Subject: Foldable camera quadcopter for next season

Hello,

We sell toys through electronics shops and want a small foldable quadcopter with a camera for beginners aged 14 and up. They fly it in living rooms and, on calm dry days, in the garden. We plan 300,000 a year. Ex works it may cost 12 dollars with one battery, without the transmitter.

Open, it must be no more than 320 mm wide over the blades. Folded by hand, without tools, it goes into our pouch, which is 140 x 110 x 70 mm inside. Ready to fly it may weigh 125 g. We want 10 minutes of hover and full thrust of at least 1.5 times the weight, so that a beginner can catch a falling craft.

The front camera sends 720p video to a phone. Its view must be adjustable from level to straight down before take-off. A second, small camera looks down. Our 2.4 GHz transmitter stays as it is.

We buy single 3.7 V lithium polymer cells, and the packs are approved for a steady 13.5 W. The user must be able to change the pack without tools and charge it by micro-USB from a 5 V, 500 mA port within four hours.

It will hit furniture and fall 1.5 m onto wooden floors. Anxious parents will want propeller guards, which we sell separately, so leave a place for them to snap on.

The maker is an injection moulder with hand assembly benches. They have small presses and screwdrivers, but no automatic lines. Their toolroom charges heavily for side slides, so use those only where a piece can't do without.

Regards,
Purchasing, toys and leisure

**Design reasoning**

**Ten minutes from one cell**

I start with the hover, because it sets the rotors and they set everything else. My mass estimate is 98 g, of which the cell is 17 g and the four motors are 14 g. Thin mouldings tend to come out heavy, so I size the drives to hover about 110 g. That is 27 g, or 0.27 N, per rotor.

For a given thrust the ideal hover power falls in proportion to the rotor's diameter. Small 55 mm propellers straight on the motor shafts would be the cheapest drive, but they need twice the power of 110 mm ones, and 13.5 W won't cover that. Larger rotors run into the width limit. A 130 mm rotor needs its shaft 10 mm farther out to keep its gap to the body, which makes 282 + 4 x 10 = 322 mm. One of 120 mm would fit, at 302 mm, and stays in reserve; I take 110 mm. The shafts stand 160 mm apart in front, 171 mm behind and 134 mm fore and aft. The blade tips then pass the shoulders of the body by about 2 mm with the hinge's play.

Such a rotor wants about 2.5 mN m at 6,850 rpm. Brushless motors with their controllers would do it directly, but not at 12 dollars. A brushed coreless motor, 7 x 20 mm and 17,000 rpm a volt, gives 0.56 mN m per ampere. Driving directly it would need 2.5 / 0.56 = 4.5 A and would burn 10 W in its 0.5 ohm winding. It needs a gear. With 9 teeth on 46 the ratio is 5.1, and at 87 % efficiency the motor takes 1.1 A. At its lasting 1.3 A the rotor gets 2.9 mN m. At the controller's limit of 2 A it gets 4.6 mN m, against the 4 mN m that full throttle asks at 8,750 rpm.

Each motor takes 2.6 V x 1.1 A = 2.9 W at hover. With video, lamps, radio and switching losses I carry 13.5 W, or 3.65 A. An 800 mAh cell used to 80 % then lasts 0.64 / 3.65 = 0.175 h, which is 10.5 minutes.

**Where the motor goes, and how the arms stack**

The hinges on one side are 65 mm apart along the body, while the arms measure 63.5 and 77 mm from hinge to rotor. Folded at one level they would collide, so they lie on two levels. The rear arms hinge low at the tail and swing 118 degrees forward, under the shoulders. The front arms hinge high and swing 110 degrees back over them. The rear pair folds first, out of the way of the front legs.

This settles the motor. Stood upright beside the rotor shaft, a 20 mm can with floor and roof makes a pod some 22 mm high. A folded rear hub has only about 3 mm under the shoulder, and its pod about 5 mm above the ground, so 8 mm more fits neither way. I lay the motor in the arm instead and turn the corner with a crown gear. The pod's crown is then 14 mm high, and the 10 mm wide arm becomes the motor's housing, with six vents over it.

**The rotor drive**

The pinion is nylon and the crown gear acetal, a pair that runs without grease. Both are moulded, because cutting 2.4 million small gears a year would not fit the price. The 1.96 mm steel shaft is headed, then ground on its journal. It runs in a turned brass bush with a 2 mm bore, 9 mm long, pressed into a tower in the pod. The shaft's collar and the hub close on the bush with 0.06 mm of end float. That float matters: the gear mesh has little overlap to lose. A pip on the pod cover stands 0.25 mm under the shaft, so a blow on the hub can't drive shaft and bush down any farther than that. A bush left that low would take the contact ratio below 1, so the hold of its barb has to be worked out, or the gap cut.

The can is pushed into two ribs of the arm, 0.08 mm tight, and the pod cover's two saddles are screwed up against it. No glue is needed and the motor can be replaced.

The blades are polypropylene and swing freely on nylon posts. They give way when they hit a chair, and spin straightens them. Their edges are 0.55 mm thick, which also helps them fill.

**Hinges that stay open**

Thrust is 45 g, or 0.44 N, a rotor at full throttle. At the rear it bends the hinge with 0.44 x 77 = 34 N mm. In flight a 2.5 mm steel pin sees at most 34 / 1.53 = 22 MPa. Each pin is 14 mm long, pressed into the lower shell and held in a socket of the upper one, so both shells carry the arm.

The front hinge leans 9.5 degrees, so thrust also tries to fold the arm: 0.44 x 63.5 x sin 9.5° = 4.6 N mm, plus 4 from the rotor's reaction. The rear hinge is parallel to its rotor and sees only the 4. A separate lock would be one more piece and one more thing for the user to forget. Instead, a springy finger of the upper shell drops into a groove of the arm at either end of the fold. Each groove lies 0.33 mm past its stop, so the finger stays bent and presses the arm home. I estimate 24 N mm of hold in front and 17 behind, to be tested also after months of storage, because bent ABS relaxes.

**Body, camera and battery**

The shells, arms and covers are ABS with 1 mm walls, which moulds accurately and takes tapping screws. The moulds pull straight. Openings such as the rear arms' windows have edges that lean 3 degrees, so the mould halves shut on each other there and need no slide. The exceptions are the camera bracket, whose screw holes lie across the pull, and the front arms, whose hinge bores lean 9.5 degrees to it.

A tilt servo would add cost, mass and draw for a view that is set before take-off. The camera case turns by hand on two trunnions, and an O-ring squeezed on each holds the angle. Keys stop it at level and at straight down, where the lens is still 8 mm above the ground. The craft stands on two legs under the front pods and two skids under the belly.

The cell lies in a welded case with its charging board and slides in from the tail. The weld is ultrasonic; the maker must be asked whether they can do it, or the case needs screws. A catch under the end cap is lifted with the thumb. A rail in one corner of the bay stops a pack that is upside down. The flight board lies above on a deck. Its connector hangs down to meet the pack, so no power lead crosses the bay.

Each motor's two leads run through the arm and an open groove beside the hinge pin, with about 9 mm of slack for the fold, to a plug on the board. A blocked motor would draw 3.7 / 0.5 = 7.4 A. The controller therefore measures each motor, limits it to 2 A and cuts all four after 0.2 s of stall.

All four pods have a notch in the skirt and two pegs below for a guard's clip. Two clips come fitted, on the left pods.

**Assembly and service**

The arms are finished at the bench: bush, motor, geared shaft, hub, clip, covers. Pins, camera, belly cover, video board and deck go into the lower shell. The arms drop onto their pins a quarter folded, then the flight board goes in and is plugged up. Visor and upper shell follow, with four screws from below, then blades and battery. Two screws free a pair of blades. A motor takes longer: the body has to be opened for its plug, the arm comes off its pin and the covers off the arm, and the hub and the geared shaft have to come off before the motor, since the gear lies under the pinion.

**Check against the brief**

- Width 320 mm: met, 282 mm over the rear discs.
- Pouch 140 x 110 x 70 mm: met, about 121 x 97 x 62 mm with the blades laid back along the arms.
- Mass 125 g: met by estimate at 98 g; to be weighed.
- Hover 10 minutes at 13.5 W: not shown yet. At 110 g the sum has only half a minute and no watts to spare, on estimated efficiencies; to be tested on aged cells. If it falls short, the rotors must grow to 120 mm.
- Thrust 1.5 times the weight: 4 x 45 / 98 = 1.8 by estimate, and 1.6 if the craft reaches 112 g, both at 3.7 V. A low cell gives less, which is to be worked out and tested.
- Charging in four hours: met with the charger set to 0.3 A, which isn't in the model yet: 0.8 Ah / 0.3 A = 2.7 h, about 3 h with the taper, and below 500 mA.
- Camera from level to straight down: met, 0 to 90 degrees.
- 720p to a phone, a second camera looking down, the existing transmitter: provided for by the bought camera and Wi-Fi modules and the board's 2.4 GHz radio; the links are to be tested.
- Folding and pack change without tools: met, by estimate a front arm gives at 45 / 63.5 = 0.7 N and the catch at 3 to 5 N.
- Falls of 1.5 m: to be tested, the hinges and front legs first, once their impact loads are worked out.
- Guards: the seats are there; hold to be tested with the guard.
- 12 dollars: not costed yet; due before tooling. Brushed motors, a hand-set camera, and one gear set and shaft for all four corners serve it.

The weak spots are my own trades. Brushes wear, so the motors are consumables; their life is to be tested, and the buyer must be asked how many flights they expect. With the rotor down, the gear contact ratio is only just above 1, so the shaft and bush lengths must be held. A drooping blade at rest clears its arm by 0.9 mm.

design.py (build123d, millimetres) builds the pieces and their assembly, and ends with product, the parts list, where each made piece names the folder of its shop programs. Its other words: bodies: what moves as one, the first standing still; joins: how the copies of a body hold; joints: a tree, each at 0 in the pose drawn; stops: copies that meet at the end of a range; couples: gears, screws, belts and cables; followers: pushed along until they touch; cables: drawn only; order: each copy with the way it comes from, and how far; show: about six seconds of the product at work; limbs: a latch, tab or flap that bends as part of its piece; yearly: how many are made in a year; spec: the ratings, loads, sizes and flows of such a product; drives: what moves each axis; balances: it walks, flies, swims or balances. Part 1 of 3:

FILE: design.py
"""Foldable mini camera quadcopter. The nose points to -y;"right" is the +x side."""

import math
from functools import cache
from typing import NamedTuple

from build123d import *


WALL = 1.0
RIB = 1.1  # ribs, lips and small plates
DRAFT = 0.7
SHUT_OFF = 3  # lean of the edges of openings, along which the halves of a mould shut on each other
PLAY = 0.15  # between mouldings that lie in one another

# Pan-head tapping screws: thread, length, pilot hole, clearance hole, well for the head
SMALL_D, SMALL_L, SMALL_PILOT, SMALL_CLEAR, SMALL_WELL = 1.2, 4, 1.0, 1.5, 2.5
BODY_D, BODY_L, BODY_PILOT, BODY_CLEAR, BODY_WELL = 1.7, 6, 1.35, 2.0, 3.7
PILOT_DEPTH = 3.7

# Body
NOSE_Y, NOSE_R, TAIL_Y = -70, 74, 42
SEAM_FRONT, SEAM_REAR, SEAM_RAMP = 40, 23.3, (-10, 8)  # the seam between the shells falls from nose to tail
BAND_BEVEL, BAND_CAMBER = 2.3, 0.9
# y, half width, half width of the sunk band, height of the band, height of the ridge beside it
CROWN = [(-71, 20.8, 8, 43.3, 45.1), (-62, 24, 9.2, 45.4, 46.9), (-52, 26.5, 10, 47.4, 48.4), (-40, 27.8, 10.4, 48.8, 49.4),
         (-20, 27.6, 10.5, 49.7, 50.1), (0, 27.5, 10.4, 49.6, 50), (28, 27.5, 10.2, 48.1, 48.9), (44, 27.5, 10, 46.8, 47.6)]
# y, height of the arch in the middle, height of the underside, fullness
CHIN = [(-71, 37.6, 34.9, 2.3), (-62, 34, 32.4, 2.6), (-52, 30.6, 30.5, 3.2), (-44, 30.3, 30.3, 3.8), (-31, 30.3, 30.3, 3.8)]
CHIN_END = -32.5
SHOULDER = [(32, -72), (32, -26.5), (16, -15)]
WAIST = [(17, -43.5), (17.2, -33), (18.4, -17), (17.9, SEAM_RAMP[0]), (17.2, SEAM_RAMP[1]), (16.8, TAIL_Y)]  # at the seam
WAIST_DRAFT = {1: 1, -1: 2.2}  # above and below the seam
TAIL = [(27, 53), (29.5, 38.5), (TAIL_Y + 1, 25)]  # y, z
TAIL_CORNER = (15, 27.5, 48.5)  # a point of the facet on each top corner
BELLY_Z, FLOOR = 7.6, 1.0
FLOOR_Z = BELLY_Z + FLOOR
BLISTER = [(13, 7), (26.6, 17.5), (25.95, 25.5), (22.8, 35.5), (13, 41)]  # round the rear hinges, at the seam
BLISTER_TOP = [(12.5, 18), (15, 22), (15.2, 25), (15, 28), (12.5, 29)]
BLISTER_Z = (12.8, 29.3, 40)  # underside, eaves, top
WINDOW_Z, WINDOW_OPEN, WINDOW_SHUT = 14.6, 3.72, 4.33  # sill, and the jambs from the middle of the open and the folded neck
SKID_X, SKID_Y, SKID_L = 14.9, 29, (15, 8)
GRILLE, GRILLE_Y, GRILLE_PITCH, GRILLE_SLOTS = (22, 4), 4.5, 6.2, 8
VENT_Y, VENT_PITCH, VENT_L, VENT_X = -4.5, 9.8, 4.6, 13.8
BUTTON_Y, BUTTON_D, BUTTON_Z = -17.5, 9.2, 49.8
SLOT_Y, SLOT_L, SLOT_W, SLOT_BAR, SLOT_PITCH, SLOT_Z = 2, 13, 1.4, (3.6, 1.4), 4.6, 49.5
SHELL_SCREWS = [(18.5, -54, SEAM_FRONT - 0.8), (19, 33.7, SEAM_REAR - 0.8)]  # x, y, height at which the bosses meet
SHELL_WEB = 1.2

# Visor and its lamps
EYE_X, EYE_Z, EYE = 15.3, 40, (5.3, 4.1)
BRIDGE, VISOR_T, VISOR_DRAFT = 1.8, 2.2, 9
EYE_DISH = (4.7, 3.5, 1.1)  # half axes and depth of the oval reflector round each lamp
CHIN_PIP = (-67.8, 2.2)  # y, diameter
LAMP_Y, LAMP_D = -63.6, 3  # rear of the flange of a T-1 lamp


class Arm(NamedTuple):
    """Sizes of an arm. Its own x points outward through the rotor shaft, its y to the rear; z = 0 is its underside."""
    rotor: tuple  # place of the right one's origin
    sweep: float
    fold: float
    length: float  # hinge to rotor
    lean: float  # of the hinge and the beam's top against the rotor shaft
    roll: float  # of the whole arm
    neck: tuple  # underside, top, half width
    under: tuple  # x at which the underside starts and ends its rise to the neck
    over: tuple  # the same for the top, and the angle at which that step crosses it
    ahead: tuple  # the same for the front face
    behind: tuple  # the same for the rear face
    vents: float  # x of the middle pair
    finger: tuple  # bearing of the detent finger from the hinge; its length, and its width and thickness at the root
    lobe: float  # by which the finger's track stands out of the barrel
    slot: float  # bearing, in the arm, at which the leads' groove passes the pin
    coring: float  # depth of the hole over the pin, which keeps the socket's boss from sinking
    propeller: float  # bearing of the right propeller


ARM_W, ARM_H = 10, 12.1
FRONT = Arm((80, -67.2, 29.6), -24, 110, 63.5, 9.5, 0, (4.5, 11.5, 4.3), (-50.5, -54), (-49.2, -50.2, -28), (-52.5, -53.1), (-47, -50.5), -16.3, (180, 12.5, 6.4, 1.8), 0.8, -62, 0.8, 51)
REAR = Arm((85.5, 66.8, 12.7), 33, -118, 77, 0, 5, (2.8, 9.7, 3.5), (-51.5, -57), (-55.7, -58.5, 0), (-60, -68), (-58, -68), -20.8, (135, 18, 4.4, 2.7), 0, -50, 4, 132)
ARM_VENT_D, ARM_VENT_PITCH = 2.3, (4.7, 4.2)
POD_R, POD_TAPER, POD_H, CROWN_SEAT = 9.15, 0.7, 12.9, 13.5
SKIRT_X, SKIRT_R, SKIRT_H = 1.9, 9.4, 5.5
EAR, EAR_D, EAR_H, EAR_BOSS_H = (-10.8, 5.9), 4.6, 3.2, 8.4
POD_RIB_D, POD_RIB_Z, POD_RIB_TURN = 2.4, 10.3, 39
DISH = 1.2
PEG, PEG_D = (-3.4, 6.2), 2.4  # for the guard collars
LEG_SCREW_X, NOTCH_Z, NOTCH_W = 9.3, 4.3, 4  # third screw of a leg; the notch in the skirt for a collar's hook
LEG_TOP, LEG_FOOT = (2.4, 10.2, 9.6), (3.6, 6, 5.6)  # x of the middle, length, width
COVER_SPLIT, COVER_GAP = -36.5, 0.7  # the gap takes the stubs of both gates
TONGUE_SCREW_X, CHANNEL_SCREW_X, COVER_BOSS_H = -33.5, -42, 2.2

# Arm hinges: each barrel turns on a steel pin that is pressed into the lower shell and ends in a socket of the upper one
BARREL_R, HINGE_CONE, HINGE_PLAY = 5.3, 12, 0.1  # the barrel is a cone, so that it leaves the mould although it leans
PIN_D, PIN_L, PIN_FOOT, PIN_PRESS, PIN_PLAY = 2.5, 14, 3.5, 0.04, 0.05  # foot: how far the pin reaches below the neck; play: at the narrowest
THRUST_R, THRUST_H, SOCKET_R = 2.2, 0.6, 2.8  # the ring under the barrel on which the arm stands; the bosses round the pin
FINGER_TIP, GROOVE_DEPTH, GROOVE_FLANK = 1.6, 0.7, 45
GROOVE_PAST = 0.33  # each groove lies this far past its stop, so the finger stays bent on the flank and presses the arm onto the stop
NECK_WALL, HINGE_WALL, CHANNEL_END = 1.9, 2.1, 4  # of the arms' necks; of the shells round the hinges; from the pin
LEAD_D, LEAD_GROOVE, LEAD_ROOF, LEAD_RISE = 0.7, (2.3, 3.8), 2.2, 55  # the groove's sides from the pin's axis, its depth, and its slope out of the barrel
LEAD_FORK = (14.1, -45.5, 38.6)  # holds the front leads clear of the detent fingers while the shells close

# Rotor drive: the motor lies in the arm and turns a crown gear
MOTOR_D, MOTOR_L, MOTOR_SHAFT, MOTOR_OUT = 7, 20, 1.0, 5
MOTOR_X, MOTOR_Z, CRADLE_X, CRADLE_GRIP, SADDLE_Z = -9, 6, (-13.9, -27.7), 0.08, 4.5  # cradle and saddles close on the can by the grip
MODULE, PINION_TEETH, GEAR_TEETH, PRESSURE, SHIFT, BACKLASH = 0.3, 9, 46, 25, 0.3, 0.03
PINION_W, PINION_X, PINION_ROOT, PINION_TIP, PINION_BORE = 2.6, -8.3, 1.04, 1.7, MOTOR_SHAFT - 0.02
GEAR_FACE, GEAR_ROOT, GEAR_TIP = (6.7, 7.5), 1.83, 1.14  # radii of the teeth; their roots and tips below the motor's axis
TOWER_Z, TOWER_R, TOWER_SEAT = 5.5, 2.6, 2.2
BUSH_D, BUSH_BORE, BUSH_L, BUSH_FLANGE = (3.2, 3), 2, 8.5, (4.2, 0.5)  # the tower's lower and upper seat; length above the flange
BUSH_PRESS, BUSH_BARB, BUSH_TIP = 0.04, 3.1, 2.9
# The end float is the journal's ground length less the bush's turned one. The contact ratio is 1.2 to 1.4 with the rotor lifted, 1.05 to 1.25 with it down.
END_FLOAT = (0.02, 0.04)  # under and over the bush
JOURNAL = (TOWER_Z - BUSH_FLANGE[1] - END_FLOAT[0], TOWER_Z + BUSH_L + END_FLOAT[1])
COLLAR_D, COLLAR_T = 3.2, 0.5
GEAR_HUB = (1.7, JOURNAL[0] - COLLAR_T)
SHAFT_D, KNURL_D, SHAFT_TAIL, SHAFT_TOP = 1.96, 2.04, 1.3, 19.8
GEAR_BORE = KNURL_D - 0.06
SPIGOT_D, SPIGOT_PRESS, SHAFT_FLATS, FLATS_Z = 1.5, 0.04, 1.25, 15.4
CLIP_GROOVE, CLIP_D, CLIP_T, CLIP_GAP, CLIP_Z = 1.2, 3, 0.3, 1.01, 18.35  # E-clip DIN 6799, 1.2
PIP_D, PIP_GAP = 1.6, 0.25  # on the pod cover, under the shaft: it takes a blow on the hub

# Propeller
HUB_L, HUB_W, PIVOT_X, POST_D = 20.4, 7.2, 6.5, 2.8
HUB_Z = (JOURNAL[1], 15.2, 16.4, 18.3, 20.2)  # boss, lower plate from and to, top plate from and to
ROTOR_R = 55  # the tips end 1.5 early, so that the disc clears the shoulder by 2 with the hinge's play
BLADE_EDGE = 0.55  # blunt, so that it fills and does not cut
BLADE_SECTIONS, BLADE_FOLD, BLADE_PLAY = 16, (-96, 118), 0.1  # play over and under the root
# radius, leading and trailing edge across, their heights, thickness
# At rest a blade's tip hangs 1.6 lower in its play, and still passes 0.9 over its arm; it is drawn as the spin throws it out
BLADE = [(10.6, 3.4, -5.6, 17.7, 14.6, 1.2), (13.6, 4.9, -6.7, 18.1, 14.3, 1.15), (17, 5.8, -6.7, 18.3, 14.2, 1.1),
         (24, 5.2, -5.9, 18.2, 14.5, 1.05), (38, 3.9, -4.5, 17.9, 15.3, 0.95), (56.5, 2.3, -2.8, 17.4, 16.2, 0.85)]

# Camera; the case's own z looks forward
TILT_Y, TILT_Z, TILT = -53, 18.5, 90
CASE_W, CASE_H, CASE_R, CASE_FRONT, CASE_BACK, LENS_DROP = 18.6, 13.4, 2.7, 10.3, 6, 0.5
DRUM_R, DRUM_X, CHEEK_R, CHEEK_X = 5, 12.5, 4.7, (13.25, 16.2)
LENS_D, MODULE_W, MODULE_Z = 7.8, 9.4, (3.5, 8.5)
TRUNNION_R, KEY_W, KEY_R, CASE_SCREW_X = 1.5, 1.2, 3, 6.3
RING_BORE, RING_CORD, RING_COLLAR, RING_SEAT = 6, 1, 6.25, 1.3  # greased O-ring, stretched on a collar and squeezed 22 % in the drum's mouth
BRACKET_Z, BRACKET_SCREW = (28.5, 29.9), (10.8, -45.9)

# Battery, deck and boards
PACK_W, PACK_Y, PACK_Z, PACK_SEAM, LID_WALL = 29, (-22.7, 51), (8.7, 21.9), 17.8, 0.9
CAP_W, CAP_Y, GRIP_D, GRIP_PITCH = 33, TAIL_Y + 0.3, 1.1, 2  # the ribbed end by which the pack is drawn
KEY_X, KEY_H = 13.3, 1.3  # rail in one corner of the bay, on which a pack that is upside down stops
CELL, CELL_Y, TAPE, TAPE_Y = (25, 40, 8), 12, (18, 26, 1), 9
LATCH_W, LATCH_T, LATCH_Y, BARB_Y, BARB_H, LATCH_LIFT = 16, 1.4, (25.5, 48.7), (34.5, 38.2), 1.0, 5.5
THUMB_L, THUMB_Z = 6, BELLY_Z - 2
PLUG_W, PLUG_Z, PLUG_PITCH, PLUG_PIN, SOCKET_FLANGE = 8, 13.8, 3.96, 1.2, 1.5
BULKHEAD_Y, DECK_SCREW, DECK_W, DECK_FRONT = -24, (11, -25.6), 29, -31
DECK_Z = SEAM_REAR - WALL
BOARD_W, BOARD_Y, BOARD_Z, BOARD_T, BOARD_CORNER = 29, (-36, 22), 31, 0.8, 2
BOARD_SCREWS = [(x, y) for y in (-21, 8) for x in (-11.8, 11.8)]
MOTOR_SOCKETS = [(x, y) for y in (-28, 16) for x in (-10.8, 10.8)]
SIGNAL_SOCKETS = [(-4, -33), (4, -33)]  # eye lamps, video board
SUPPLY_Y, SUPPLY_HOLE = -26.5, 1.7
BAROMETER, AERIAL_PAD = (-7.5, -12), (0, 19.8)
FOAM, FOAM_WINDOW, FOAM_T, GASKET_T = (6, 5), (3, 2.4), 2, 1
SWITCH_H, SWITCH_TRAVEL, KEEPER_Z = 4.3, 0.25, 45.4
CHARGER, CHARGER_Y, CHARGER_Z, CHARGER_T, CHARGER_CORNER = (26, 11), PACK_Y[1] - 6.7, 14.2, 0.8, 1
CHARGER_PADS, CHARGE_LAMP, LAMP_HOLE = [(1.8, -3.6), (-1.8, -3.6)], (6.6, 2.4), 2  # plus, minus; the lamp shines up through the lid
VIDEO, VIDEO_Y, VIDEO_Z = (24, 0.8, 17), -39.2, 10
DOWN_CAMERA_Y, DOWN_CAMERA_W, BELLY_COVER = -32.3, 6, (28, 17.5, 1.1)

SIDES = (1, -1)
BASE = (Align.CENTER, Align.CENTER, Align.MIN)


# ---------------------------------------------------------------- plain forms

def tan(degrees):
    return math.tan(math.radians(degrees))


def polar(r, degrees):
    return r * math.cos(math.radians(degrees)), r * math.sin(math.radians(degrees))


def polygon(points):
    return Face(Wire.make_polygon([Vector(*p) for p in points]))


def symmetric(half):
    """The face whose +x half has these corners."""
    return polygon([*half, *((-x, y) for x, y in reversed(half))])


def inset(face, by):
    return Face(face.outer_wire().offset_2d(-by, Kind.INTERSECTION)) if by else face


def drafted(face, z0, z1, angle=DRAFT, full=None):
    """An outline extruded from z0 to z1, leaning in on its way; it has its full size at z0, or at the height full."""
    solid = Solid.extrude(Pos(0, 0, z0) * face, (0, 0, z1 - z0))
    walls = [f for f in solid.faces() if abs(f.normal_at().Z) < 0.5]
    return solid.draft(walls, Plane((0, 0, z0 if full is None else full), z_dir=(0, 0, z1 - z0)), angle)


def rib(x0, x1, y0, y1, z0, z1, angle=DRAFT):
    """A drafted block that has these sizes at z0."""
    return drafted(polygon([(x0, y0), (x1, y0), (x1, y1), (x0, y1)]), z0, z1, angle)


def block(x0, x1, y0, y1, z0, z1):
    return Solid.make_box(abs(x1 - x0), abs(y1 - y0), abs(z1 - z0), Plane((min(x0, x1), min(y0, y1), min(z0, z1))))


def post(x, y, d, z0, z1, angle=DRAFT):
    """A round post or hole of diameter d at z0, leaning in toward z1 (out, if the angle is negative)."""
    plane, high = Plane((x, y, z0), z_dir=(0, 0, z1 - z0)), abs(z1 - z0)
    return Solid.make_cone(d / 2, d / 2 - high * tan(angle), high, plane) if angle else Solid.make_cylinder(d / 2, high, plane)


def along_x(points, half=60):
    """A side profile (y, z), extruded across."""
    return Solid.extrude(polygon([(-half, y, z) for y, z in points]), (2 * half, 0, 0))


def along_y(points, half=60):
    """A side profile (x, z), extruded across."""
    return Solid.extrude(polygon([(x, -half, z) for x, z in points]), (0, 2 * half, 0))


def turned(points):
    """A profile (r, z), revolved about z."""
    return Solid.revolve(polygon([(r, 0, z) for r, z in points]), 360, Axis.Z)


def pair(shape):
    """A feature of the +x side, and its mirror image."""
    return [shape, shape.mirror(Plane.YZ)]


def row_at(rows, s):
    """The row at s, on smooth curves through the given rows that never overshoot them."""
    rates = [[(v - u) / (b[0] - a[0]) for u, v in zip(a, b)] for a, b in zip(rows, rows[1:])]
    slopes = [rates[0], *([2 * p * q / (p + q) if p * q > 0 else 0 for p, q in zip(a, b)] for a, b in zip(rates, rates[1:])), rates[-1]]
    k = max(i for i, r in enumerate(rows[:-1]) if i == 0 or r[0] <= s)
    h = rows[k + 1][0] - rows[k][0]
    t = (s - rows[k][0]) / h
    return [(1 + 2 * t) * (1 - t) ** 2 * a + t * (1 - t) ** 2 * h * p + t * t * (3 - 2 * t) * b + t * t * (t - 1) * h * q
            for a, b, p, q in zip(rows[k], rows[k + 1], slopes[k], slopes[k + 1])]


def even(rows, count):
    return [row_at(rows, rows[0][0] + (rows[-1][0] - rows[0][0]) * k / (count - 1)) for k in range(count)]


def quarter(x0, x1, z0, z1, fullness, y):
    """Points of a superellipse's quarter that starts level at (x0, z0) and ends upright, with draft, at (x1, z1)."""
    lean = abs(z1 - z0) * tan(2.5)
    points = []
    for k in range(7):
        s, c = polar(1, 90 - 15 * k)
        size = (abs(s) ** fullness + abs(c) ** fullness) ** (-1 / fullness)
        points.append(Vector(x0 + (x1 - x0 - lean * c * size) * s * size, y, z1 + (z0 - z1) * c * size))
    return points


def flipped(points):
    return [Vector(-p.X, p.Y, p.Z) for p in reversed(points)]


def lines(*points):
    return [Edge.make_line(a, b) for a, b in zip(points, points[1:])]


# ---------------------------------------------------------------- arms

def arm_place(arm, side):
    return Pos(side * arm.rotor[0], *arm.rotor[1:]) * Rot(0, 0, 90 - side * (90 - arm.sweep)) * Rot(side * arm.roll, 0, 0)


def hinge_frame(arm):
    """On the hinge's axis at the underside of the neck, in the right arm's coordinates."""
    return Pos(-arm.length, 0, ARM_H) * Rot(arm.lean, 0, 0) * Pos(0, 0, arm.neck[0] - ARM_H)


def hinge_place(arm):
    return arm_place(arm, 1) * hinge_frame(arm)


def hinge_cone(r, h, h0, h1):
    """A cone about the hinge's axis from h0 to h1 that has the radius r at h."""
    return post(0, 0, 2 * (r + (h - h0) * tan(HINGE_CONE)), h0, h1, HINGE_CONE)


def overhung(place, h):
    """The side of a leaning hole whose wall faces downward, up to a shut-off face through its axis at h."""
    centre, up = ((place * Pos(0, 0, z)).position for z in (h, h + 1))
    lean = 9 * tan(SHUT_OFF)
    return Plane(centre, x_dir=(up.X - centre.X, up.Y - centre.Y, 0), z_dir=(0, 0, 1)) * along_y([(-9, -9), (lean, -9), (-lean, 9), (-9, 9)], 9)


def beam_plan(arm, wall=0, start=None, end=-4):
    wide, slim, start = ARM_W / 2 - wall, arm.neck[2] - wall, start or -arm.length + 1
    middle = hinge_frame(arm).position.Y
    return polygon([(end, -wide), (end, wide), (arm.behind[0] + wall / 3, wide), (arm.behind[1] + wall / 3, slim + middle / 4), (start, slim + middle / 4),
                    (start, -slim), (arm.ahead[1] + wall, -slim), (arm.ahead[0] + wall, -wide)])


def underside(arm, lift=0):
    """The lower edge of an arm, from the pod to past the hinge: (x, z)."""
    shift = lift * math.tan(math.atan2(arm.neck[0], arm.under[0] - arm.under[1]) / 2)
    return [(40, lift), (arm.under[0] + shift, lift), (arm.under[1] + shift, arm.neck[0] + lift), (-arm.length - 30, arm.neck[0] + lift)]


def under_roof(arm, wall=0):
    start, end, skew = arm.over
    top = [(90, 0), (wall / 2.5, 0), (end - start + wall / 2.5, arm.neck[1] - ARM_H), (-50, arm.neck[1] - ARM_H)]
    return Pos(0, 0, ARM_H - wall) * Rot(arm.lean, 0, 0) * Pos(start, 0, 0) * Rot(0, 0, skew) * along_y([*top, (-50, -30), (90, -30)])


def neck_start(arm):
    return max(arm.behind[0], arm.ahead[0], arm.under[0]) + 1.5


def channel(arm, wall):
    """The room inside the beam and the neck, whose side walls are thicker."""
    beam = drafted(beam_plan(arm, wall), -1, 16, full=0) & rib(neck_start(arm), 5, -9, 9, -1, 16)
    return (beam + drafted(beam_plan(arm, wall * NECK_WALL, CHANNEL_END - arm.length + wall - WALL), -1, 16, full=0)) & under_roof(arm, wall)


def pod_room(wall):
    r = POD_R - wall
    return turned([(0, -1), (r + 0.03, -1), (r - POD_TAPER + 0.05, POD_H - wall - 0.1), (6.4, POD_H - wall - 0.1), (6, CROWN_SEAT - wall), (0, CROWN_SEAT - wall)]) \
        + post(SKIRT_X, 0, 2 * (SKIRT_R - wall), -1, 4.2 - wall)


def pod_outline(by=0):
    """The outline of the pod's rim, moved in."""
    return (Face(Wire.make_circle(POD_R - by)) + Pos(SKIRT_X, 0) * Face(Wire.make_circle(SKIRT_R - by))).face()


def groove_frame(arm):
    """On the pin's axis, at the underside of the neck: x runs along the leads' groove, out of the arm, and y away from the pin."""
    centre = (hinge_frame(arm) * Pos(0, 0, LEAD_ROOF / 2)).position
    return Pos(centre.X, centre.Y, arm.neck[0]) * Rot(0, 0, arm.slot - 90)


def lead_groove(arm, more=0, angle=DRAFT):
    """From the channel past the pin, and up out of the barrel's side. It is open below, so the leads are laid in with their plug on."""
    near, far = LEAD_GROOVE[0] - more, LEAD_GROOVE[1] + more
    plan = polygon([(-5.2, near), (6.5, near), (6.5, 7.5), (-0.5 - more, 7.5), (-0.5 - more, far), (-5.2, far)])
    roof = [(-6, LEAD_ROOF + more), (-0.8, LEAD_ROOF + more), (4, LEAD_ROOF + more + 4.8 * tan(LEAD_RISE)), (7, 9.5), (7, -2), (-6, -2)]
    return groove_frame(arm) * (drafted(plan, -THRUST_H - 0.5, 9, angle, LEAD_ROOF) & along_y(roof))


def groove_radius(arm, h):
    return BARREL_R + arm.lobe - h * tan(HINGE_CONE) - GROOVE_DEPTH


def vee(half, back):
    """Section of a detent groove, or of the finger's tip, which points to -x."""
    side = [(0, 0.2), ((half - 0.2) * tan(GROOVE_FLANK), half), (back, half)]
    return [*side, *((x, -y) for x, y in reversed(side))]


def cradle_notch(x0, x1):
    """The seat of the motor's can: in the arm's ribs, which it enters from below, and in the cover's saddles."""
    r = (MOTOR_D - CRADLE_GRIP) / 2
    return Solid.make_cylinder(r, x1 - x0, Plane((x0, 0, MOTOR_Z), z_dir=(1, 0, 0))) + block(x0, x1, -r, r, MOTOR_Z, SADDLE_Z + 0.5)


def ear_places():
    return [(EAR[0], side * EAR[1]) for side in SIDES]


def arm_body(arm):
    high, frame = arm.neck[1] - arm.neck[0], hinge_frame(arm)
    bearing, past = arm.finger[0] - arm.sweep, math.copysign(math.degrees(GROOVE_PAST / groove_radius(arm, FINGER_TIP)), arm.fold)
    clicks = (bearing + past, bearing - arm.fold - past)
    with BuildPart() as part:
        # beam, neck and hinge barrel
        add(drafted(beam_plan(arm), 0, 16) & under_roof(arm))
        add(frame * hinge_cone(BARREL_R, 0, -1.5, high))
        if arm.lobe:  # the finger's track; its upper edge is a ramp, down which the finger rides as the shells close
            track = [(0, -1.5), *((BARREL_R + out - h * tan(HINGE_CONE), h) for out, h in ((arm.lobe, -1.5), (arm.lobe, FINGER_TIP + 0.8), (-0.2, FINGER_TIP + 2.8))), (0, FINGER_TIP + 2.8)]
            sector = polygon([(0, 0, -2), *((*polar(12, turn), -2) for turn in (clicks[0], sum(clicks) / 2, clicks[1]))])
            add(frame * (turned(track) & Solid.extrude(sector, (0, 0, 8))))
        add(along_y([*underside(arm), (-arm.length - 30, -9), (40, -9)]), mode=Mode.SUBTRACT)
        add(frame * post(0, 0, 2 * THRUST_R, -THRUST_H, THRUST_H + 0.2, -HINGE_CONE))
        # pod with its stepped crown, and the skirt and ribs that take a propeller guard
        with BuildSketch(Plane.XZ) as profile:
            Polygon((0, 0), (POD_R, 0), (POD_R - POD_TAPER, POD_H), (7.2, POD_H), (7, POD_H + 0.8), (3.7, CROWN_SEAT + 0.5), (3.4, CROWN_SEAT), (0, CROWN_SEAT), align=None)
            fillet([v for v in profile.vertices() if 8 < v.X < 9], 0.9)
            fillet([v for v in profile.vertices() if abs(v.X - 7) < 0.01], 0.6)
        revolve(axis=Axis.Z)
        add(post(SKIRT_X, 0, 2 * SKIRT_R, 0, SKIRT_H))
        add(block(POD_R + 0.7, 13, -NOTCH_W / 2, NOTCH_W / 2, NOTCH_Z, SKIRT_H + 1), mode=Mode.SUBTRACT)
        bead = post(POD_R - 0.6, 0, POD_RIB_D, SKIRT_H - 0.5, POD_RIB_Z)
        add([Rot(0, 0, POD_RIB_TURN * side) * bead.fillet(0.5, bead.edges().sort_by(Axis.Z)[-1:]) for side in SIDES])
        add([post(x, y, 2.9, EAR_H - 0.5, EAR_BOSS_H) for x, y in ear_places()])
        add([pod_room(WALL), channel(arm, WALL)], mode=Mode.SUBTRACT)
        add([post(x, y, EAR_D + 2 * PLAY + 0.1, -1, EAR_H) for x, y in ear_places()], mode=Mode.SUBTRACT)
        add([post(x, y, SMALL_PILOT, EAR_H, EAR_H + PILOT_DEPTH, 0) for x, y in ear_places()], mode=Mode.SUBTRACT)
        if arm is FRONT:  # boss for the leg's third screw
            add([post(LEG_SCREW_X, 0, 2.8, 0, 3.5, -DRAFT), block(LEG_SCREW_X, LEG_SCREW_X + 1.2, -1.4, 1.4, 0, 3.5)])
            add(post(LEG_SCREW_X, 0, SMALL_PILOT, 0, NOTCH_Z - WALL, 0), mode=Mode.SUBTRACT)
        # bearing tower, motor cradle with a stop at each end, bosses for the covers
        add(post(0, 0, 2 * TOWER_R, TOWER_Z, CROWN_SEAT - 0.5, -DRAFT))
        add([post(0, 0, BUSH_D[0], TOWER_Z, TOWER_Z + TOWER_SEAT, 0), post(0, 0, BUSH_D[0], TOWER_Z + TOWER_SEAT, CROWN_SEAT - TOWER_SEAT),
             post(0, 0, BUSH_D[1], TOWER_Z, CROWN_SEAT, 0), post(0, 0, BUSH_D[0] + 0.4, TOWER_Z, TOWER_Z + 0.4, 30)], mode=Mode.SUBTRACT)
        roof = under_roof(arm, WALL / 2)
        add([(rib(x - 0.5, x + 0.5, -4.3, 4.3, MOTOR_Z - 0.5, 14, -DRAFT) & roof) - cradle_notch(x - 1, x + 1) for x in CRADLE_X])
        add(rib(MOTOR_X + 0.12, MOTOR_X + 1.5, -0.6, 0.6, MOTOR_Z + 2.3, 14, -DRAFT) & roof)
        add(rib(MOTOR_X - MOTOR_L - 1.6, MOTOR_X - MOTOR_L - 0.12, -0.5, 0.5, MOTOR_Z + 1.5, 14, -DRAFT) & roof)
        for x in (TONGUE_SCREW_X, CHANNEL_SCREW_X):
            add(post(x, 0, 2.8, COVER_BOSS_H, 14, -DRAFT) & roof)
            add(post(x, 0, SMALL_PILOT, COVER_BOSS_H, COVER_BOSS_H + PILOT_DEPTH, 0), mode=Mode.SUBTRACT)
        # vents over the motor
        with Locations((arm.vents, 0, ARM_H - 0.4)), GridLocations(*ARM_VENT_PITCH, 3, 2):
            Cylinder(ARM_VENT_D / 2, 2.4, mode=Mode.SUBTRACT)
        # bore for the pin with its lead-in, the leads' groove, detent grooves for open and folded
        add([frame * post(0, 0, PIN_D + PIN_PLAY, high / 2, end, -0.55) for end in (-THRUST_H, high)], mode=Mode.SUBTRACT)
        add([frame * post(0, 0, PIN_D + 0.6, -THRUST_H, 0, 40), lead_groove(arm)], mode=Mode.SUBTRACT)
        foot = Pos(groove_radius(arm, FINGER_TIP - 0.6), 0, FINGER_TIP - 0.6) * polygon(vee(2.2, 3))
        groove = Solid.extrude(foot, (-high * tan(HINGE_CONE), 0, high))
        add([frame * Rot(0, 0, turn) * groove for turn in clicks], mode=Mode.SUBTRACT)
    return part.part


@cache
def make_front_arm_right():
    return arm_body(FRONT)


@cache
def make_rear_arm_right():
    return arm_body(REAR)


def make_front_arm_left():
    with BuildPart() as part:
        add(make_front_arm_right())
        mirror(about=Plane.XZ, mode=Mode.REPLACE)
    return part.part


def make_rear_arm_left():
    with BuildPart() as part:
        add(make_rear_arm_right())
        mirror(about=Plane.XZ, mode=Mode.REPLACE)
    return part.part


def leg_section(size, z, wall=0):
    x, a, b = size[0], size[1] / 2 - wall, size[2] / 2 - wall
    half = [(a, 0.4 * b), (0.45 * a, b), (-0.45 * a, b), (-a, 0.4 * b)]
    wire = Wire.make_polygon([Vector(x + u, v, z) for u, v in half + [(u, -v) for u, v in reversed(half)]])
    return wire.fillet_2d(0.35 * b, wire.vertices())


def leg(wall=0):
    """The front leg, or with a wall the room inside it."""
    top, foot = (0.5, 1.4 - FRONT.rotor[2]) if wall else (-0.5, -FRONT.rotor[2])
    return Solid.make_loft([leg_section(LEG_TOP, top, wall), leg_section(LEG_FOOT, foot, wall)], ruled=True)


def cover_boss(x):
    """The seat of a cover's screw under the channel, and its hole."""
    return post(x, 0, 4.4, 0, COVER_BOSS_H, 0), [post(x, 0, SMALL_WELL, 0, COVER_BOSS_H - RIB, 0), post(x, 0, SMALL_CLEAR, 0, COVER_BOSS_H, 0)]


@cache
def pod_cover():
    inner = ARM_W / 2 - WALL - PLAY
    with BuildPart() as part:
        add(drafted(pod_outline(), 0, -DISH, 25))
        add([post(PEG[0], side * PEG[1], PEG_D, -DISH, -DISH - 1.2, 0) for side in SIDES])
        # lip inside the skirt, tongue inside the beam
        add(post(SKIRT_X, 0, 2 * (SKIRT_R - WALL - PLAY), 0, 1.2) - post(SKIRT_X, 0, 2 * (SKIRT_R - WALL - PLAY - RIB), 0, 1.2, 0) - block(-12, 1.5, -12, 12, -1, 2))
        add(block(COVER_SPLIT, -6, -inner, inner, 0, RIB))
        add([post(x, y, EAR_D, 0, EAR_H) for x, y in ear_places()])
        with Locations(*[(x, y, 0) for x, y in ear_places()]):
            Cylinder(SMALL_WELL / 2, EAR_H - 1.1, align=BASE, mode=Mode.SUBTRACT)
            Cylinder(SMALL_CLEAR / 2, EAR_H, align=BASE, mode=Mode.SUBTRACT)
        # rails and two saddles, which the screws at both ends of the tongue draw onto the motor's can; vents between them; pip under the shaft
        add([rib(TONGUE_SCREW_X + 2.5, EAR[0] + 1.3, *sorted((side * (inner - RIB - 0.05), side * inner)), RIB, EAR_H) for side in SIDES])
        add([rib(x - RIB / 2, x + RIB / 2, -inner, inner, RIB, SADDLE_Z) - cradle_notch(x - 1, x + 1) for x in CRADLE_X])
        boss, hole = cover_boss(TONGUE_SCREW_X)
        add([boss, post(0, 0, PIP_D, 0, SHAFT_TAIL - PIP_GAP)])
        add(hole, mode=Mode.SUBTRACT)
        with Locations((sum(CRADLE_X) / 2, 0, 0)), GridLocations(3.2, 3.2, 3, 2):
            Cylinder(0.85, RIB, align=BASE, mode=Mode.SUBTRACT)
    return part.part


def make_rear_pod_cover():
    return pod_cover()


def make_front_pod_cover():
    with BuildPart() as part:
        add(pod_cover())
        add(leg())
        chamfer(part.faces().sort_by(Axis.Z)[0].edges(), 0.4)
        add(leg(WALL) - rib(-4, PIP_D / 2 + 0.05, -PIP_D / 2 - 0.05, PIP_D / 2 + 0.05, 1, -FRONT.rotor[2], -0.55), mode=Mode.SUBTRACT)  # a rib stays and carries the pip
        # seat of the third screw, and a gap in the lip for its boss
        add(post(LEG_SCREW_X, 0, 3.7, 0, -DISH))
        add([post(LEG_SCREW_X, 0, SMALL_CLEAR, -DISH, 0, 0), block(7.5, 12, -1.7, 1.7, 0, 2)], mode=Mode.SUBTRACT)
    return part.part


def channel_cover(arm):
    """Closes the wire channel from below."""
    start, slim = -arm.length + BARREL_R + 0.5, arm.neck[2] - NECK_WALL - PLAY - 0.1
    wide, step = ARM_W / 2 - WALL - PLAY, neck_start(arm) + 0.3
    half = [(COVER_SPLIT - COVER_GAP, wide), (step + 1.5, wide), (step, slim), (start, slim)]
    with BuildPart() as part:
        add(along_y(underside(arm) + underside(arm, RIB + 0.05)[::-1]))
        add(Solid.extrude(polygon([(x, y, -1) for x, y in half + [(x, -y) for x, y in reversed(half)]]), (0, 0, 9)), mode=Mode.INTERSECT)
        boss, hole = cover_boss(CHANNEL_SCREW_X)
        add(boss)
        add(hole, mode=Mode.SUBTRACT)
    return part.part


def make_front_channel_cover():
    return channel_cover(FRONT)


def make_rear_channel_cover():
    return channel_cover(REAR)


def make_guard_collar():
    """The clip of a propeller guard, round the skirt of a pod."""
    floor = -DISH - 0.95
    with BuildPart() as part:
        add([drafted(pod_outline(-1.2), 4.6, -0.2), drafted(pod_outline(-1.14), -0.2, floor, 25)])
        add([drafted(pod_outline(-0.2), 4.6, 0), drafted(pod_outline(-0.14), 0, -DISH, 25)], mode=Mode.SUBTRACT)
        add(along_y([(8.2, 5), (6.2, 2.6), (-3.5, 2.6), (-6, 0.6), (-6, -4), (-14, -4), (-14, 5)]), mode=Mode.SUBTRACT)
        with BuildSketch(Plane.XY.offset(floor)):
            with Locations((LEG_TOP[0], 0)):
                Circle(6.1)
            with Locations((-5, 0)):
                Rectangle(12, 7.6)
            with Locations(*[(PEG[0], side * PEG[1]) for side in SIDES]):
                SlotOverall(PEG_D + 0.5, PEG_D - 0.09, rotation=90)
        extrude(amount=1, mode=Mode.SUBTRACT)
        # hook into the skirt's notch, over a window that also clears the leg's screw
        wall, sill = SKIRT_X + SKIRT_R + 0.2, NOTCH_Z + 0.1
        add(rib(wall - 0.5, wall + 1.2, -2.8, 2.8, sill, floor))
        add(rib(6, wall, -NOTCH_W / 2 - 0.1, NOTCH_W / 2 + 0.1, sill + 1, floor - 1, -DRAFT) + block(6, wall - 0.1, -3, 3, 0, sill + 1), mode=Mode.SUBTRACT)
        add(along_y([(wall - 1, sill), (wall + 1, sill), (wall + 1, sill + 1.5), (wall - 0.1, sill + 1.5), (wall - 1, sill + 0.7)], NOTCH_W / 2 - 0.3))
    return part.part


def make_hinge_pin():
    """Parallel pin ISO 2338."""
    with BuildPart() as part:
        Cylinder(PIN_D / 2, PIN_L, align=BASE)
        chamfer(part.edges().filter_by(GeomType.CIRCLE), 0.25)
    return part.part


# ---------------------------------------------------------------- rotor drive

def pinion_half_angle(r):
    """Half the angle that a tooth of the pinion takes at the radius r."""
    pitch = MODULE * PINION_TEETH / 2
    involute = lambda a: math.tan(a) - a
    thick = MODULE * (math.pi / 2 + 2 * SHIFT * tan(PRESSURE)) - BACKLASH
    return thick / (2 * pitch) + involute(math.radians(PRESSURE)) - involute(math.acos(min(pitch * math.cos(math.radians(PRESSURE)) / r, 1)))


def make_pinion():
    """Involute teeth."""
    pitch = MODULE * PINION_TEETH / 2
    root, base, tip = PINION_ROOT, pitch * math.cos(math.radians(PRESSURE)), PINION_TIP
    flank = [(r, math.degrees(pinion_half_angle(r))) for r in (base, (3 * base + tip) / 4, (base + tip) / 2, tip)]
    with BuildPart() as part:
        with BuildSketch():
            with BuildLine():
                for k in range(PINION_TEETH):
                    turn, step = 360 * k / PINION_TEETH, 360 / PINION_TEETH
                    for way in SIDES:
                        Line(polar(root, turn + way * flank[0][1]), polar(base, turn + way * flank[0][1]))
                        Spline(*[polar(r, turn + way * a) for r, a in flank])
                    Line(polar(tip, turn - flank[-1][1]), polar(tip, turn + flank[-1][1]))
                    Line(polar(root, turn + flank[0][1]), polar(root, turn + step - flank[0][1]))
            make_face()
            Circle(PINION_BORE / 2, mode=Mode.SUBTRACT)
        extrude(amount=PINION_W)
    return part.part


def crown_tooth_section(radius):
    """The rack tooth that rolls with the pinion at this radius of the crown gear."""
    rolling = radius * PINION_TEETH / GEAR_TEETH
    slope = math.tan(math.acos(MODULE * PINION_TEETH / 2 * math.cos(math.radians(PRESSURE)) / rolling))
    half = math.pi * radius / GEAR_TEETH - rolling * pinion_half_angle(rolling) - BACKLASH
    root, tip = (half + (depth - rolling) * slope for depth in (GEAR_ROOT + 0.03, GEAR_TIP))
    low, high = MOTOR_Z - GEAR_ROOT - 0.03, MOTOR_Z - GEAR_TIP
    return Wire.make_polygon([(radius, -root, low), (radius, root, low), (radius, tip, high), (radius, -tip, high)])


def make_crown_gear():
    """Spoked face gear, pressed onto the shaft's knurl up to the collar."""
    top = MOTOR_Z - GEAR_ROOT
    with BuildPart() as part:
        with BuildSketch(Plane.XY.offset(top - 1)):
            Circle(GEAR_FACE[1] + 0.05)
            Circle(GEAR_FACE[0] - 0.6, mode=Mode.SUBTRACT)
            with PolarLocations(3.9, 5):
                Rectangle(5, 1.2)
        extrude(amount=1)
        add(post(0, 0, 4.2, *GEAR_HUB, 0))
        add(post(0, 0, GEAR_BORE, *GEAR_HUB, 0), mode=Mode.SUBTRACT)
        tooth = Solid.make_loft([crown_tooth_section(r) for r in GEAR_FACE], ruled=True)
        add([Rot(0, 0, 360 * (k + 0.5) / GEAR_TEETH) * tooth for k in range(GEAR_TEETH)])
    return part.part


def shaft_profile(stock=0):
    """From the tail over knurl, collar and journal to the spigot; stock: what is left on the ground faces."""
    r, knurl, spigot, (low, high) = SHAFT_D / 2 + stock, KNURL_D / 2, SPIGOT_D / 2, (z + stock for z in JOURNAL)
    return [(0, SHAFT_TAIL), (knurl - 0.25, SHAFT_TAIL), (knurl, SHAFT_TAIL + 0.35), (knurl, GEAR_HUB[1]), (COLLAR_D / 2, GEAR_HUB[1]), (COLLAR_D / 2, low), (r, low),
            (r, high), (spigot, high), (spigot, SHAFT_TOP - 0.3), (spigot - 0.2, SHAFT_TOP), (0, SHAFT_TOP)]


def make_rotor_shaft():
    """Knurled under the gear. The hub sits on its shoulder, is driven by two flats and kept on by a clip."""
    with BuildPart() as part:
        add(turned(shaft_profile()))
        add([block(-2, 2, side * SHAFT_FLATS / 2, side * 2, FLATS_Z, SHAFT_TOP) for side in SIDES], mode=Mode.SUBTRACT)
        with BuildSketch(Plane.XY.offset(CLIP_Z)):
            Circle(SPIGOT_D)
            Circle(CLIP_GROOVE / 2, mode=Mode.SUBTRACT)
        extrude(amount=CLIP_T + 0.05, mode=Mode.SUBTRACT)
    return part.part


def make_hub_clip():
    """Open toward -y."""
    with BuildPart() as part:
        with BuildSketch():
            Circle(CLIP_D / 2)
            Circle(CLIP_GROOVE / 2, mode=Mode.SUBTRACT)
            Polygon((-CLIP_GAP / 2, 0), (-CLIP_GAP / 2, -0.5), (-1, -CLIP_D / 2), (1, -CLIP_D / 2), (CLIP_GAP / 2, -0.5), (CLIP_GAP / 2, 0), align=None, mode=Mode.SUBTRACT)
            with PolarLocations(CLIP_GROOVE / 2, 2, 40, 200):
                Circle(0.35, mode=Mode.SUBTRACT)
        extrude(amount=CLIP_T)
    return part.part


def make_bush():
    """Oiled. It is pressed into the tower up to its flange, on z = 0, and its barb then stands over the pod's crown."""
    (low, high), bore, (flange, thick), barb = ((d + BUSH_PRESS) / 2 for d in BUSH_D), BUSH_BORE / 2, BUSH_FLANGE, CROWN_SEAT - TOWER_Z
    with BuildPart() as part:
        with BuildSketch(Plane.XZ):
            Polygon((bore, -thick), (flange / 2, -thick), (flange / 2, 0), (low, 0), (low, TOWER_SEAT - 0.4), (high, TOWER_SEAT), (high, barb),
                    (BUSH_BARB / 2, barb), (BUSH_BARB / 2, barb + 0.1), (BUSH_TIP / 2, BUSH_L), (bore, BUSH_L), align=None)
        revolve(axis=Axis.Z)
    return part.part


def make_motor_can():
    """Coreless motor 7 x 20."""
    with BuildPart() as part:
        add(post(0, 0, MOTOR_D, -MOTOR_L, 0, 0))
        fillet(part.edges().group_by(Axis.Z)[-1], 0.4)
        add(post(0, 0, 2.5, 0, 0.5, 0))
        add([post(0, 0, MOTOR_D - 1, -MOTOR_L, 0.4 - MOTOR_L, 0), post(0, 0, MOTOR_SHAFT + 0.06, 2 - MOTOR_L, 0.5, 0)], mode=Mode.SUBTRACT)
    return part.part


def make_motor_shaft():
    """The crests of the knurl under the pinion are not drawn"""
    with BuildPart() as part:
        add(post(0, 0, MOTOR_SHAFT, 3 - MOTOR_L, MOTOR_OUT, 0))
        chamfer(part.edges().group_by(Axis.Z)[-1], 0.1)
    return part.part


# ---------------------------------------------------------------- propeller

def make_hub():
    boss, low, high, top, _ = HUB_Z
    with BuildPart() as part:
        with BuildSketch(Plane.XY.offset(low)):
            SlotOverall(HUB_L, HUB_W)
        extrude(amount=high - low)
        add(post(0, 0, 4.2, boss, low, 0))
        with BuildSketch(Plane.XY.offset(high)):
            Circle(2.1)
            RectangleRounded(1.6, HUB_W - 0.8, 0.5)
            with GridLocations(2 * PIVOT_X, 0, 2, 1):
                Circle(POST_D / 2)
        extrude(amount=top - high)
        with GridLocations(2 * PIVOT_X, 0, 2, 1):
            Cylinder(SMALL_PILOT / 2, top, align=BASE, mode=Mode.SUBTRACT)
        # light press on the shaft's spigot and flats, down onto its shoulder
        bore = SPIGOT_D - SPIGOT_PRESS
        add(post(0, 0, bore, boss, FLATS_Z + 0.3, 0), mode=Mode.SUBTRACT)
        add(post(0, 0, bore, FLATS_Z, top, 0) & block(-2, 2, -SHAFT_FLATS / 2, SHAFT_FLATS / 2, 0, top), mode=Mode.SUBTRACT)
    return part.part


def make_hub_plate():
    low, top = HUB_Z[3:]
    with BuildPart() as part:
        with BuildSketch(Plane.XY.offset(low)):
            SlotOverall(HUB_L, HUB_W)
        extrude(amount=top - low)
        fillet(part.faces().sort_by(Axis.Z)[-1].edges(), 0.6)
        # pockets between the rim, the middle ring and the ribs
        with BuildSketch(Plane.XY.offset(top)):
            SlotOverall(HUB_L - 1.8, HUB_W - 1.8)
            Circle(1.9, mode=Mode.SUBTRACT)
            Rectangle(2 * PIVOT_X - SMALL_WELL, 0.9, mode=Mode.SUBTRACT)
            with GridLocations(2 * PIVOT_X - SMALL_WELL - 0.9, 0, 2, 1):
                Rectangle(0.9, HUB_W, mode=Mode.SUBTRACT)
            Rectangle(1.2, HUB_W, mode=Mode.SUBTRACT)
        extrude(amount=low + RIB - top, mode=Mode.SUBTRACT)
        Cylinder(1, top, align=BASE, mode=Mode.SUBTRACT)
        Cylinder(CLIP_D / 2 + 0.2, CLIP_Z + CLIP_T + 0.15, align=BASE, mode=Mode.SUBTRACT)  # shuts the clip in
        with GridLocations(2 * PIVOT_X, 0, 2, 1):
            Cylinder(SMALL_CLEAR / 2, top, align=BASE, mode=Mode.SUBTRACT)
    return part.part


def blade_line(row, face):
    """Points across a blade from trailing to leading edge: on its top (1), its camber line (0) or its underside (-1)."""
    x, lead, trail, z_lead, z_trail, thick = row
    camber = 0.25 * (z_lead - z_trail) * min((lead - trail) / 16, 1)
    return [Vector(x, trail + (lead - trail) * t, z_trail + (z_lead - z_trail) * t + 4 * t * (1 - t) * camber
                   + face * (BLADE_EDGE + (thick - BLADE_EDGE) * (1 - (2 * t - 1) ** 4)) / 2) for t in (0, 0.15, 0.5, 0.85, 1)]


@cache
def make_blade_a():
    """Turns anticlockwise, seen from above. The rotor's axis is its z."""
    sections = []
    for row in even(BLADE, BLADE_SECTIONS):
        top, under = blade_line(row, 1), blade_line(row, -1)[::-1]
        sections.append(Wire([Edge.make_spline(top, parameters=[0, 0.15, 0.5, 0.85, 1]), Edge.make_line(top[-1], under[0]),
                              Edge.make_spline(under, parameters=[0, 0.15, 0.5, 0.85, 1]), Edge.make_line(under[-1], top[0])]))
    lead, trail = BLADE[-1][1:3]
    with BuildPart() as part:
        add(Solid.make_loft(sections))
        with BuildSketch() as tip:
            with Locations((ROTOR_R, 0)):
                Rectangle(8, 12)
            Polygon((ROTOR_R - 5, trail - 0.9), (ROTOR_R, trail + 0.3), (ROTOR_R, lead - 0.3), (ROTOR_R - 5, lead + 0.9), align=None, mode=Mode.SUBTRACT)
            fillet([v for v in tip.vertices() if abs(v.X - ROTOR_R) < 0.01], 1.3)
        extrude(amount=25, mode=Mode.SUBTRACT)
        with BuildSketch(Plane.XY.offset(HUB_Z[2] + BLADE_PLAY)):
            with Locations((PIVOT_X, 0)):
                Circle(3.3)
            with Locations((PIVOT_X + 3, 0.6)):
                Ellipse(5.4, 2.5)
        extrude(amount=HUB_Z[3] - HUB_Z[2] - 2 * BLADE_PLAY)
        with Locations((PIVOT_X, 0)):
            Cylinder(POST_D / 2 + 0.1, 25, align=BASE, mode=Mode.SUBTRACT)
    return part.part


def make_blade_b():
    with BuildPart() as part:
        add(make_blade_a())
        mirror(about=Plane.XZ, mode=Mode.REPLACE)
    return part.part


# ---------------------------------------------------------------- shells

def seam_z(y):
    share = min(max((y - SEAM_RAMP[0]) / (SEAM_RAMP[1] - SEAM_RAMP[0]), 0), 1)
    return SEAM_FRONT + (SEAM_REAR - SEAM_FRONT) * share

def beyond_seam(side, lift=0):
    """All that lies above (1) or below (-1) the seam."""
    return along_x([*((y, seam_z(y) + lift) for y in (-120, *SEAM_RAMP, 100)), (100, 30 + 70 * side), (-120, 30 + 70 * side)], 80)


@cache
def crown(wall=0):
    """The sculpted top: a sunk band between two round shoulders."""
    sections = []
    for y, wide, band, z_band, z_ridge in even(CROWN, 15):
        band, z_band = band + 0.35 * wall, z_band - wall
        shoulder = quarter(band + BAND_BEVEL, wide - wall, z_ridge - wall, SEAM_FRONT - 0.6, 2.5, y)
        edge, foot = Vector(band, y, z_band - BAND_CAMBER * min((y - NOSE_Y + 4) / 30, 1)), Vector(wide - wall + 1, y, 18)
        left = flipped([edge, *shoulder, foot])
        sections.append(Wire([Edge.make_spline([left[-1], Vector(0, y, z_band), edge]), *lines(edge, shoulder[0]), Edge.make_spline(shoulder, parameters=list(range(7))),
                              *lines(shoulder[-1], foot, left[0], left[1]), Edge.make_spline(left[1:-1], parameters=list(range(7))), *lines(left[-2], left[-1])]))
    return Solid.make_loft(sections)


@cache
def chin(wall=0):
    """The underside of nose and shoulders, arched between the eyes."""
    sections = []
    for y, z_arch, z_low, fullness in even(CHIN, 9):
        wide, flat = row_at(CROWN, y)[1] - wall, 14
        arch = [Vector(x, y, z_low + wall * 1.05 + (z_arch - z_low) * (1 + math.cos(math.pi * x / flat)) / 2) for x in (3.5, 7, 10.5)]
        half = arch + quarter(flat, wide, z_low + wall * 1.05, SEAM_FRONT + 0.6, fullness, y)
        points = [*flipped(half), Vector(0, y, z_arch + wall * 1.05), *half]
        up = Vector(0, 0, 3)
        sections.append(Wire([Edge.make_spline(points, parameters=list(range(len(points)))), *lines(points[-1], points[-1] + up, points[0] + up, points[0])]))
    return Solid.make_loft(sections)


def nose(side, wall=0):
    """What lies behind the round front face, which leans back above (1) or below (-1) the seam."""
    return post(0, NOSE_Y + NOSE_R, 2 * (NOSE_R - wall + 5 * tan(3)), SEAM_FRONT - 5 * side, SEAM_FRONT + 20 * side, 3)


@cache
def waist(side, wall=0):
    """The narrow body behind the shoulders, drafted away from the seam: upward (1) or downward (-1)."""
    angle = WAIST_DRAFT[side]
    half = [(x - side * (SEAM_FRONT - seam_z(y)) * tan(angle), y) for x, y in WAIST]
    half[-1] = (half[-1][0], TAIL_Y - side * (SEAM_FRONT - SEAM_REAR) * tan(angle))
    plan = inset(symmetric(half), wall)
    if side < 0:
        return drafted(plan, SEAM_FRONT + 2 + wall, BELLY_Z + FLOOR * wall, angle, SEAM_FRONT)
    tail = [(y - wall, z - wall / 2) for y, z in TAIL]
    corner = Plane(TAIL_CORNER, z_dir=(1, 0.7, 0.7)).offset(-wall) * block(-15, 15, -15, 15, 0, 10)
    return (drafted(plan, 20 - wall, 52, angle, SEAM_FRONT) & along_x([(-60, 10), (-60, tail[0][1]), *tail, (tail[-1][0], 10)])) - pair(corner)


def blister(side, wall=0):
    """The bulge round the right rear hinge, above (1) or below (-1) the seam."""
    plan = inset(polygon(BLISTER), wall)
    if side < 0:
        return drafted(plan, SEAM_REAR + 8 + wall, BLISTER_Z[0] + wall, 1.5, SEAM_REAR)
    walls = drafted(plan, 21 - wall, BLISTER_Z[1] - wall / 2, 1.5, SEAM_REAR)
    eaves = [min(walls.faces().sort_by(Axis.Z)[-1].vertices(), key=lambda v: math.dist((v.X, v.Y), p)).center() for p in BLISTER]
    top = [Vector(x - wall, y + wall * (24 - y) / 5, BLISTER_Z[2] - wall) for x, y in BLISTER_TOP]
    return (walls + Solid.make_loft([Wire.make_polygon(eaves), Wire.make_polygon(top)], ruled=True)) & rib(BLISTER[0][0] + wall + 0.3, 40, 0, 60, 19, 45)


def front_pocket(more=0):
    """The room in which the right front arm folds, between two planes square to its hinge."""
    high = ARM_H - FRONT.neck[0]
    sweep = hinge_place(FRONT) * block(-20, 50, -30, 50, -0.85 - more / 10, high + 0.3 + more)
    sweep += block(10, 45, -40, CHIN_END + 1, FRONT.rotor[2] + FRONT.neck[0] - PLAY - more / 10, 37)
    jamb = arm_place(FRONT, 1) * along_x([(-FRONT.neck[2] - more, -3), (-FRONT.neck[2] - more + 0.02, FRONT.neck[0] - 1), (-FRONT.neck[2] - 0.1 - more, SEAM_FRONT - FRONT.rotor[2]),
                                          (-FRONT.neck[2] - more, 25), (60, 25), (60, -3)], 100)
    return sweep & jamb & block(15.5, 40, -60, -13, 20, 60)


def rear_window(more=0):
    """The opening for the right rear arm; its jambs are the arm's stops."""
    centre = (hinge_place(REAR) * Pos(0, 0, 3.5)).position
    shut = REAR.sweep + REAR.fold
    at = lambda turn, along, across: tuple(centre + Vector(*polar(along, turn)) + Vector(*polar(across, turn + 90)))[:2]
    corners = [at(REAR.sweep, 0, WINDOW_OPEN), at(REAR.sweep, 17, WINDOW_OPEN), at(REAR.sweep - 60, 22, 0), at(shut, 18, -WINDOW_SHUT), at(shut, 0, -WINDOW_SHUT)]
    window = drafted(inset(polygon(corners), -more), WINDOW_Z - 0.3 - more, 30, -SHUT_OFF, WINDOW_Z - more)
    return window - block(0, 60, 21, 60, 0, WINDOW_Z - more)  # the sill is lower under the folded arm


def visor_outline(more=0):
    """Two eyes and the bridge between them, in the plane of the nose."""
    a, b = EYE[0] + more, EYE[1] + more
    top = [(0, BRIDGE + more), (5, BRIDGE + 0.15 + more), (9, 2.6 + more), (EYE_X - 2.5, b - 0.3), (EYE_X + 0.5, b), (EYE_X + 0.72 * a, 0.72 * b)]
    half = [*top, (EYE_X + a, 0), *((x, -z) for x, z in reversed(top))]
    return [*half, *((-x, z) for x, z in reversed(half[1:-1]))]


def visor_plug(more=0):
    """The visor's outline drawn through the nose; it widens inward, so the shells trap it."""
    wires = []
    for depth in (-2.5, 4):
        points = [Vector(x, NOSE_Y + 1.5 + depth, EYE_Z + z) for x, z in visor_outline(more + depth * tan(VISOR_DRAFT))]
        wires.append(Wire([Edge.make_spline(points, periodic=True, parameters=list(range(len(points) + 1)))]))
    return Solid.make_loft(wires, ruled=True)


def vent_cuts(more=0):
    """Three notches in each top edge of the tail, open to the inside."""
    cuts = []
    for y in (VENT_Y + k * VENT_PITCH for k in range(3)):
        top, edge = row_at(CROWN, y)[4], row_at([p[::-1] for p in WAIST], y)[1] - (48 - seam_z(y)) * tan(WAIST_DRAFT[1]) - WALL - 0.15
        profile = [(VENT_X - more, 53), (VENT_X - more, top - 2.5), (edge, top - 2.5), (edge, top - 0.8 - more), (22, top - 0.8 - more), (22, 53)]
        cuts += pair(Pos(0, y, 0) * along_y(profile, VENT_L / 2 + more))
    return cuts


def slot_outline(more=0):
    """The status lamp's slot with its three cross bars."""
    with BuildSketch() as sketch:
        with Locations((0, SLOT_Y)):
            SlotOverall(SLOT_L + 2 * more, SLOT_W + 2 * more, rotation=90)
            with GridLocations(0, SLOT_PITCH, 1, 3):
                RectangleRounded(SLOT_BAR[0] + 2 * more, SLOT_BAR[1] + 2 * more, 0.4)
    return sketch.face()


def upper_body(wall=0):
    """The upper shell's outside, or with a wall the room in it."""
    shoulders = drafted(inset(symmetric(SHOULDER), wall), SEAM_FRONT - 2 - wall, 53, 2, SEAM_FRONT) & nose(1, wall)
    # the waist's walls run on under the shoulders, beside the folded front arms
    walls = drafted(symmetric([(WAIST[1][0] + 0.05, CHIN_END + 0.4), (WAIST[2][0] + 0.12, WAIST[2][1] + 1)]), 36, 54, -0.55, SEAM_FRONT)
    shoulders -= [walls] if wall else [pocket - walls for pocket in pair(front_pocket())]
    return (crown(wall) & (shoulders + waist(1, wall))) + pair(blister(1, wall))


def detent_finger(arm):
    """Nose of the right finger, and the tapered spring that hangs from the roof. It is drawn unbent, and so stands into the groove's flank by its preload."""
    bearing, long, wide, thick = arm.finger
    tip = (hinge_place(arm) * Pos(*polar(groove_radius(arm, FINGER_TIP) + 0.04, bearing - arm.sweep), FINGER_TIP)).position
    side = [(-0.2, 0.5), (0.6, wide / 2), (thick, wide / 2)]
    root = [(x, y, long) for x, y in [*side, *((x, -y) for x, y in reversed(side))]]
    spring = Solid.make_loft([Wire.make_polygon(vee(1.5, min(1.8, thick - 0.4))), Wire.make_polygon(root)], ruled=True) + drafted(polygon([p[:2] for p in root]), long, long + 13, -DRAFT)
    return tip, Pos(tip) * Rot(0, 0, bearing) * spring


def on_pin(arm, h):
    return (hinge_place(arm) * Pos(0, 0, h)).position


def socket_centre(arm):
    return on_pin(arm, (arm.neck[1] - arm.neck[0] + PIN_L - PIN_FOOT) / 2)


def pin_socket(arm):
    """Room for the top of the right pin. The pin leans and the shell comes straight down, so the mouth is a short slot; the flats carry the arm's moment."""
    high, d = arm.neck[1] - arm.neck[0], PIN_D + PIN_PLAY
    tip, mouth = on_pin(arm, PIN_L - PIN_FOOT + 0.4), on_pin(arm, high - 0.6)
    lean = Vector(tip.X - mouth.X, tip.Y - mouth.Y)
    slot = lambda centre, z, long, wide: Plane((centre.X, centre.Y, z), x_dir=lean, z_dir=(0, 0, 1)) * SlotOverall(long, wide, mode=Mode.PRIVATE).wire()
    with BuildSketch(mode=Mode.PRIVATE):
        wires = [slot((tip + mouth) / 2, mouth.Z, d + 0.14 + lean.length, d + 0.08), slot(tip, tip.Z, d + 0.05, d)]
    lead_in = hinge_place(arm) * post(0, 0, d + 0.9, high, high + 0.6, 40)
    coring = post(tip.X, tip.Y, d - 0.1, tip.Z - 0.1, tip.Z + arm.coring, 2)
    return [Solid.make_loft(wires, ruled=True), lead_in, coring]


def hinge_socket(arm, roof):
    """Holds the top of the right pin, and the arm down. It is webbed to the outer wall."""
    high, c = arm.neck[1] - arm.neck[0], socket_centre(arm)
    socket = post(c.X, c.Y, 2 * SOCKET_R, c.Z - 3, c.Z + 16, -DRAFT) + rib(c.X, c.X + 6, c.Y - 1.2, c.Y + 1.2, SEAM_REAR + 0.1 if arm is REAR else c.Z - 3, c.Z + 16, -DRAFT)
    return (socket & roof) - [hinge_place(arm) * block(-9, 9, -9, 9, 0, high + HINGE_PLAY), *pin_socket(arm)]


def hinge_braces():
    """What carries the arms' bending moments into the upper shell: a thicker roof and a tie to the screw in front, an arch from socket to socket behind."""
    front, rear, (x, y, _) = socket_centre(FRONT), socket_centre(REAR), SHELL_SCREWS[0]
    roof = rib(13.5, 30, y + 4, front.Y + 4.5, front.Z + 0.3, 53, -DRAFT) - [crown(HINGE_WALL), *pin_socket(FRONT)]
    tie = drafted(polygon([(x - 0.7, y), (x + 0.7, y), (front.X - 0.1, front.Y - 2.3), (front.X - 1.5, front.Y - 1.8)]), front.Z - 0.8, 53, -DRAFT)
    arch = rib(2.1 - rear.X, rear.X - 2.1, rear.Y - 0.9, rear.Y + 0.3, SEAM_REAR + 2, 53, -0.55) - along_y([(-15.6, 23), (15.6, 23), (9, 39), (4, 42), (-4, 42), (-9, 39)])
    return [*pair((roof + tie) & crown(WALL / 2)), arch & upper_body(WALL / 2)]
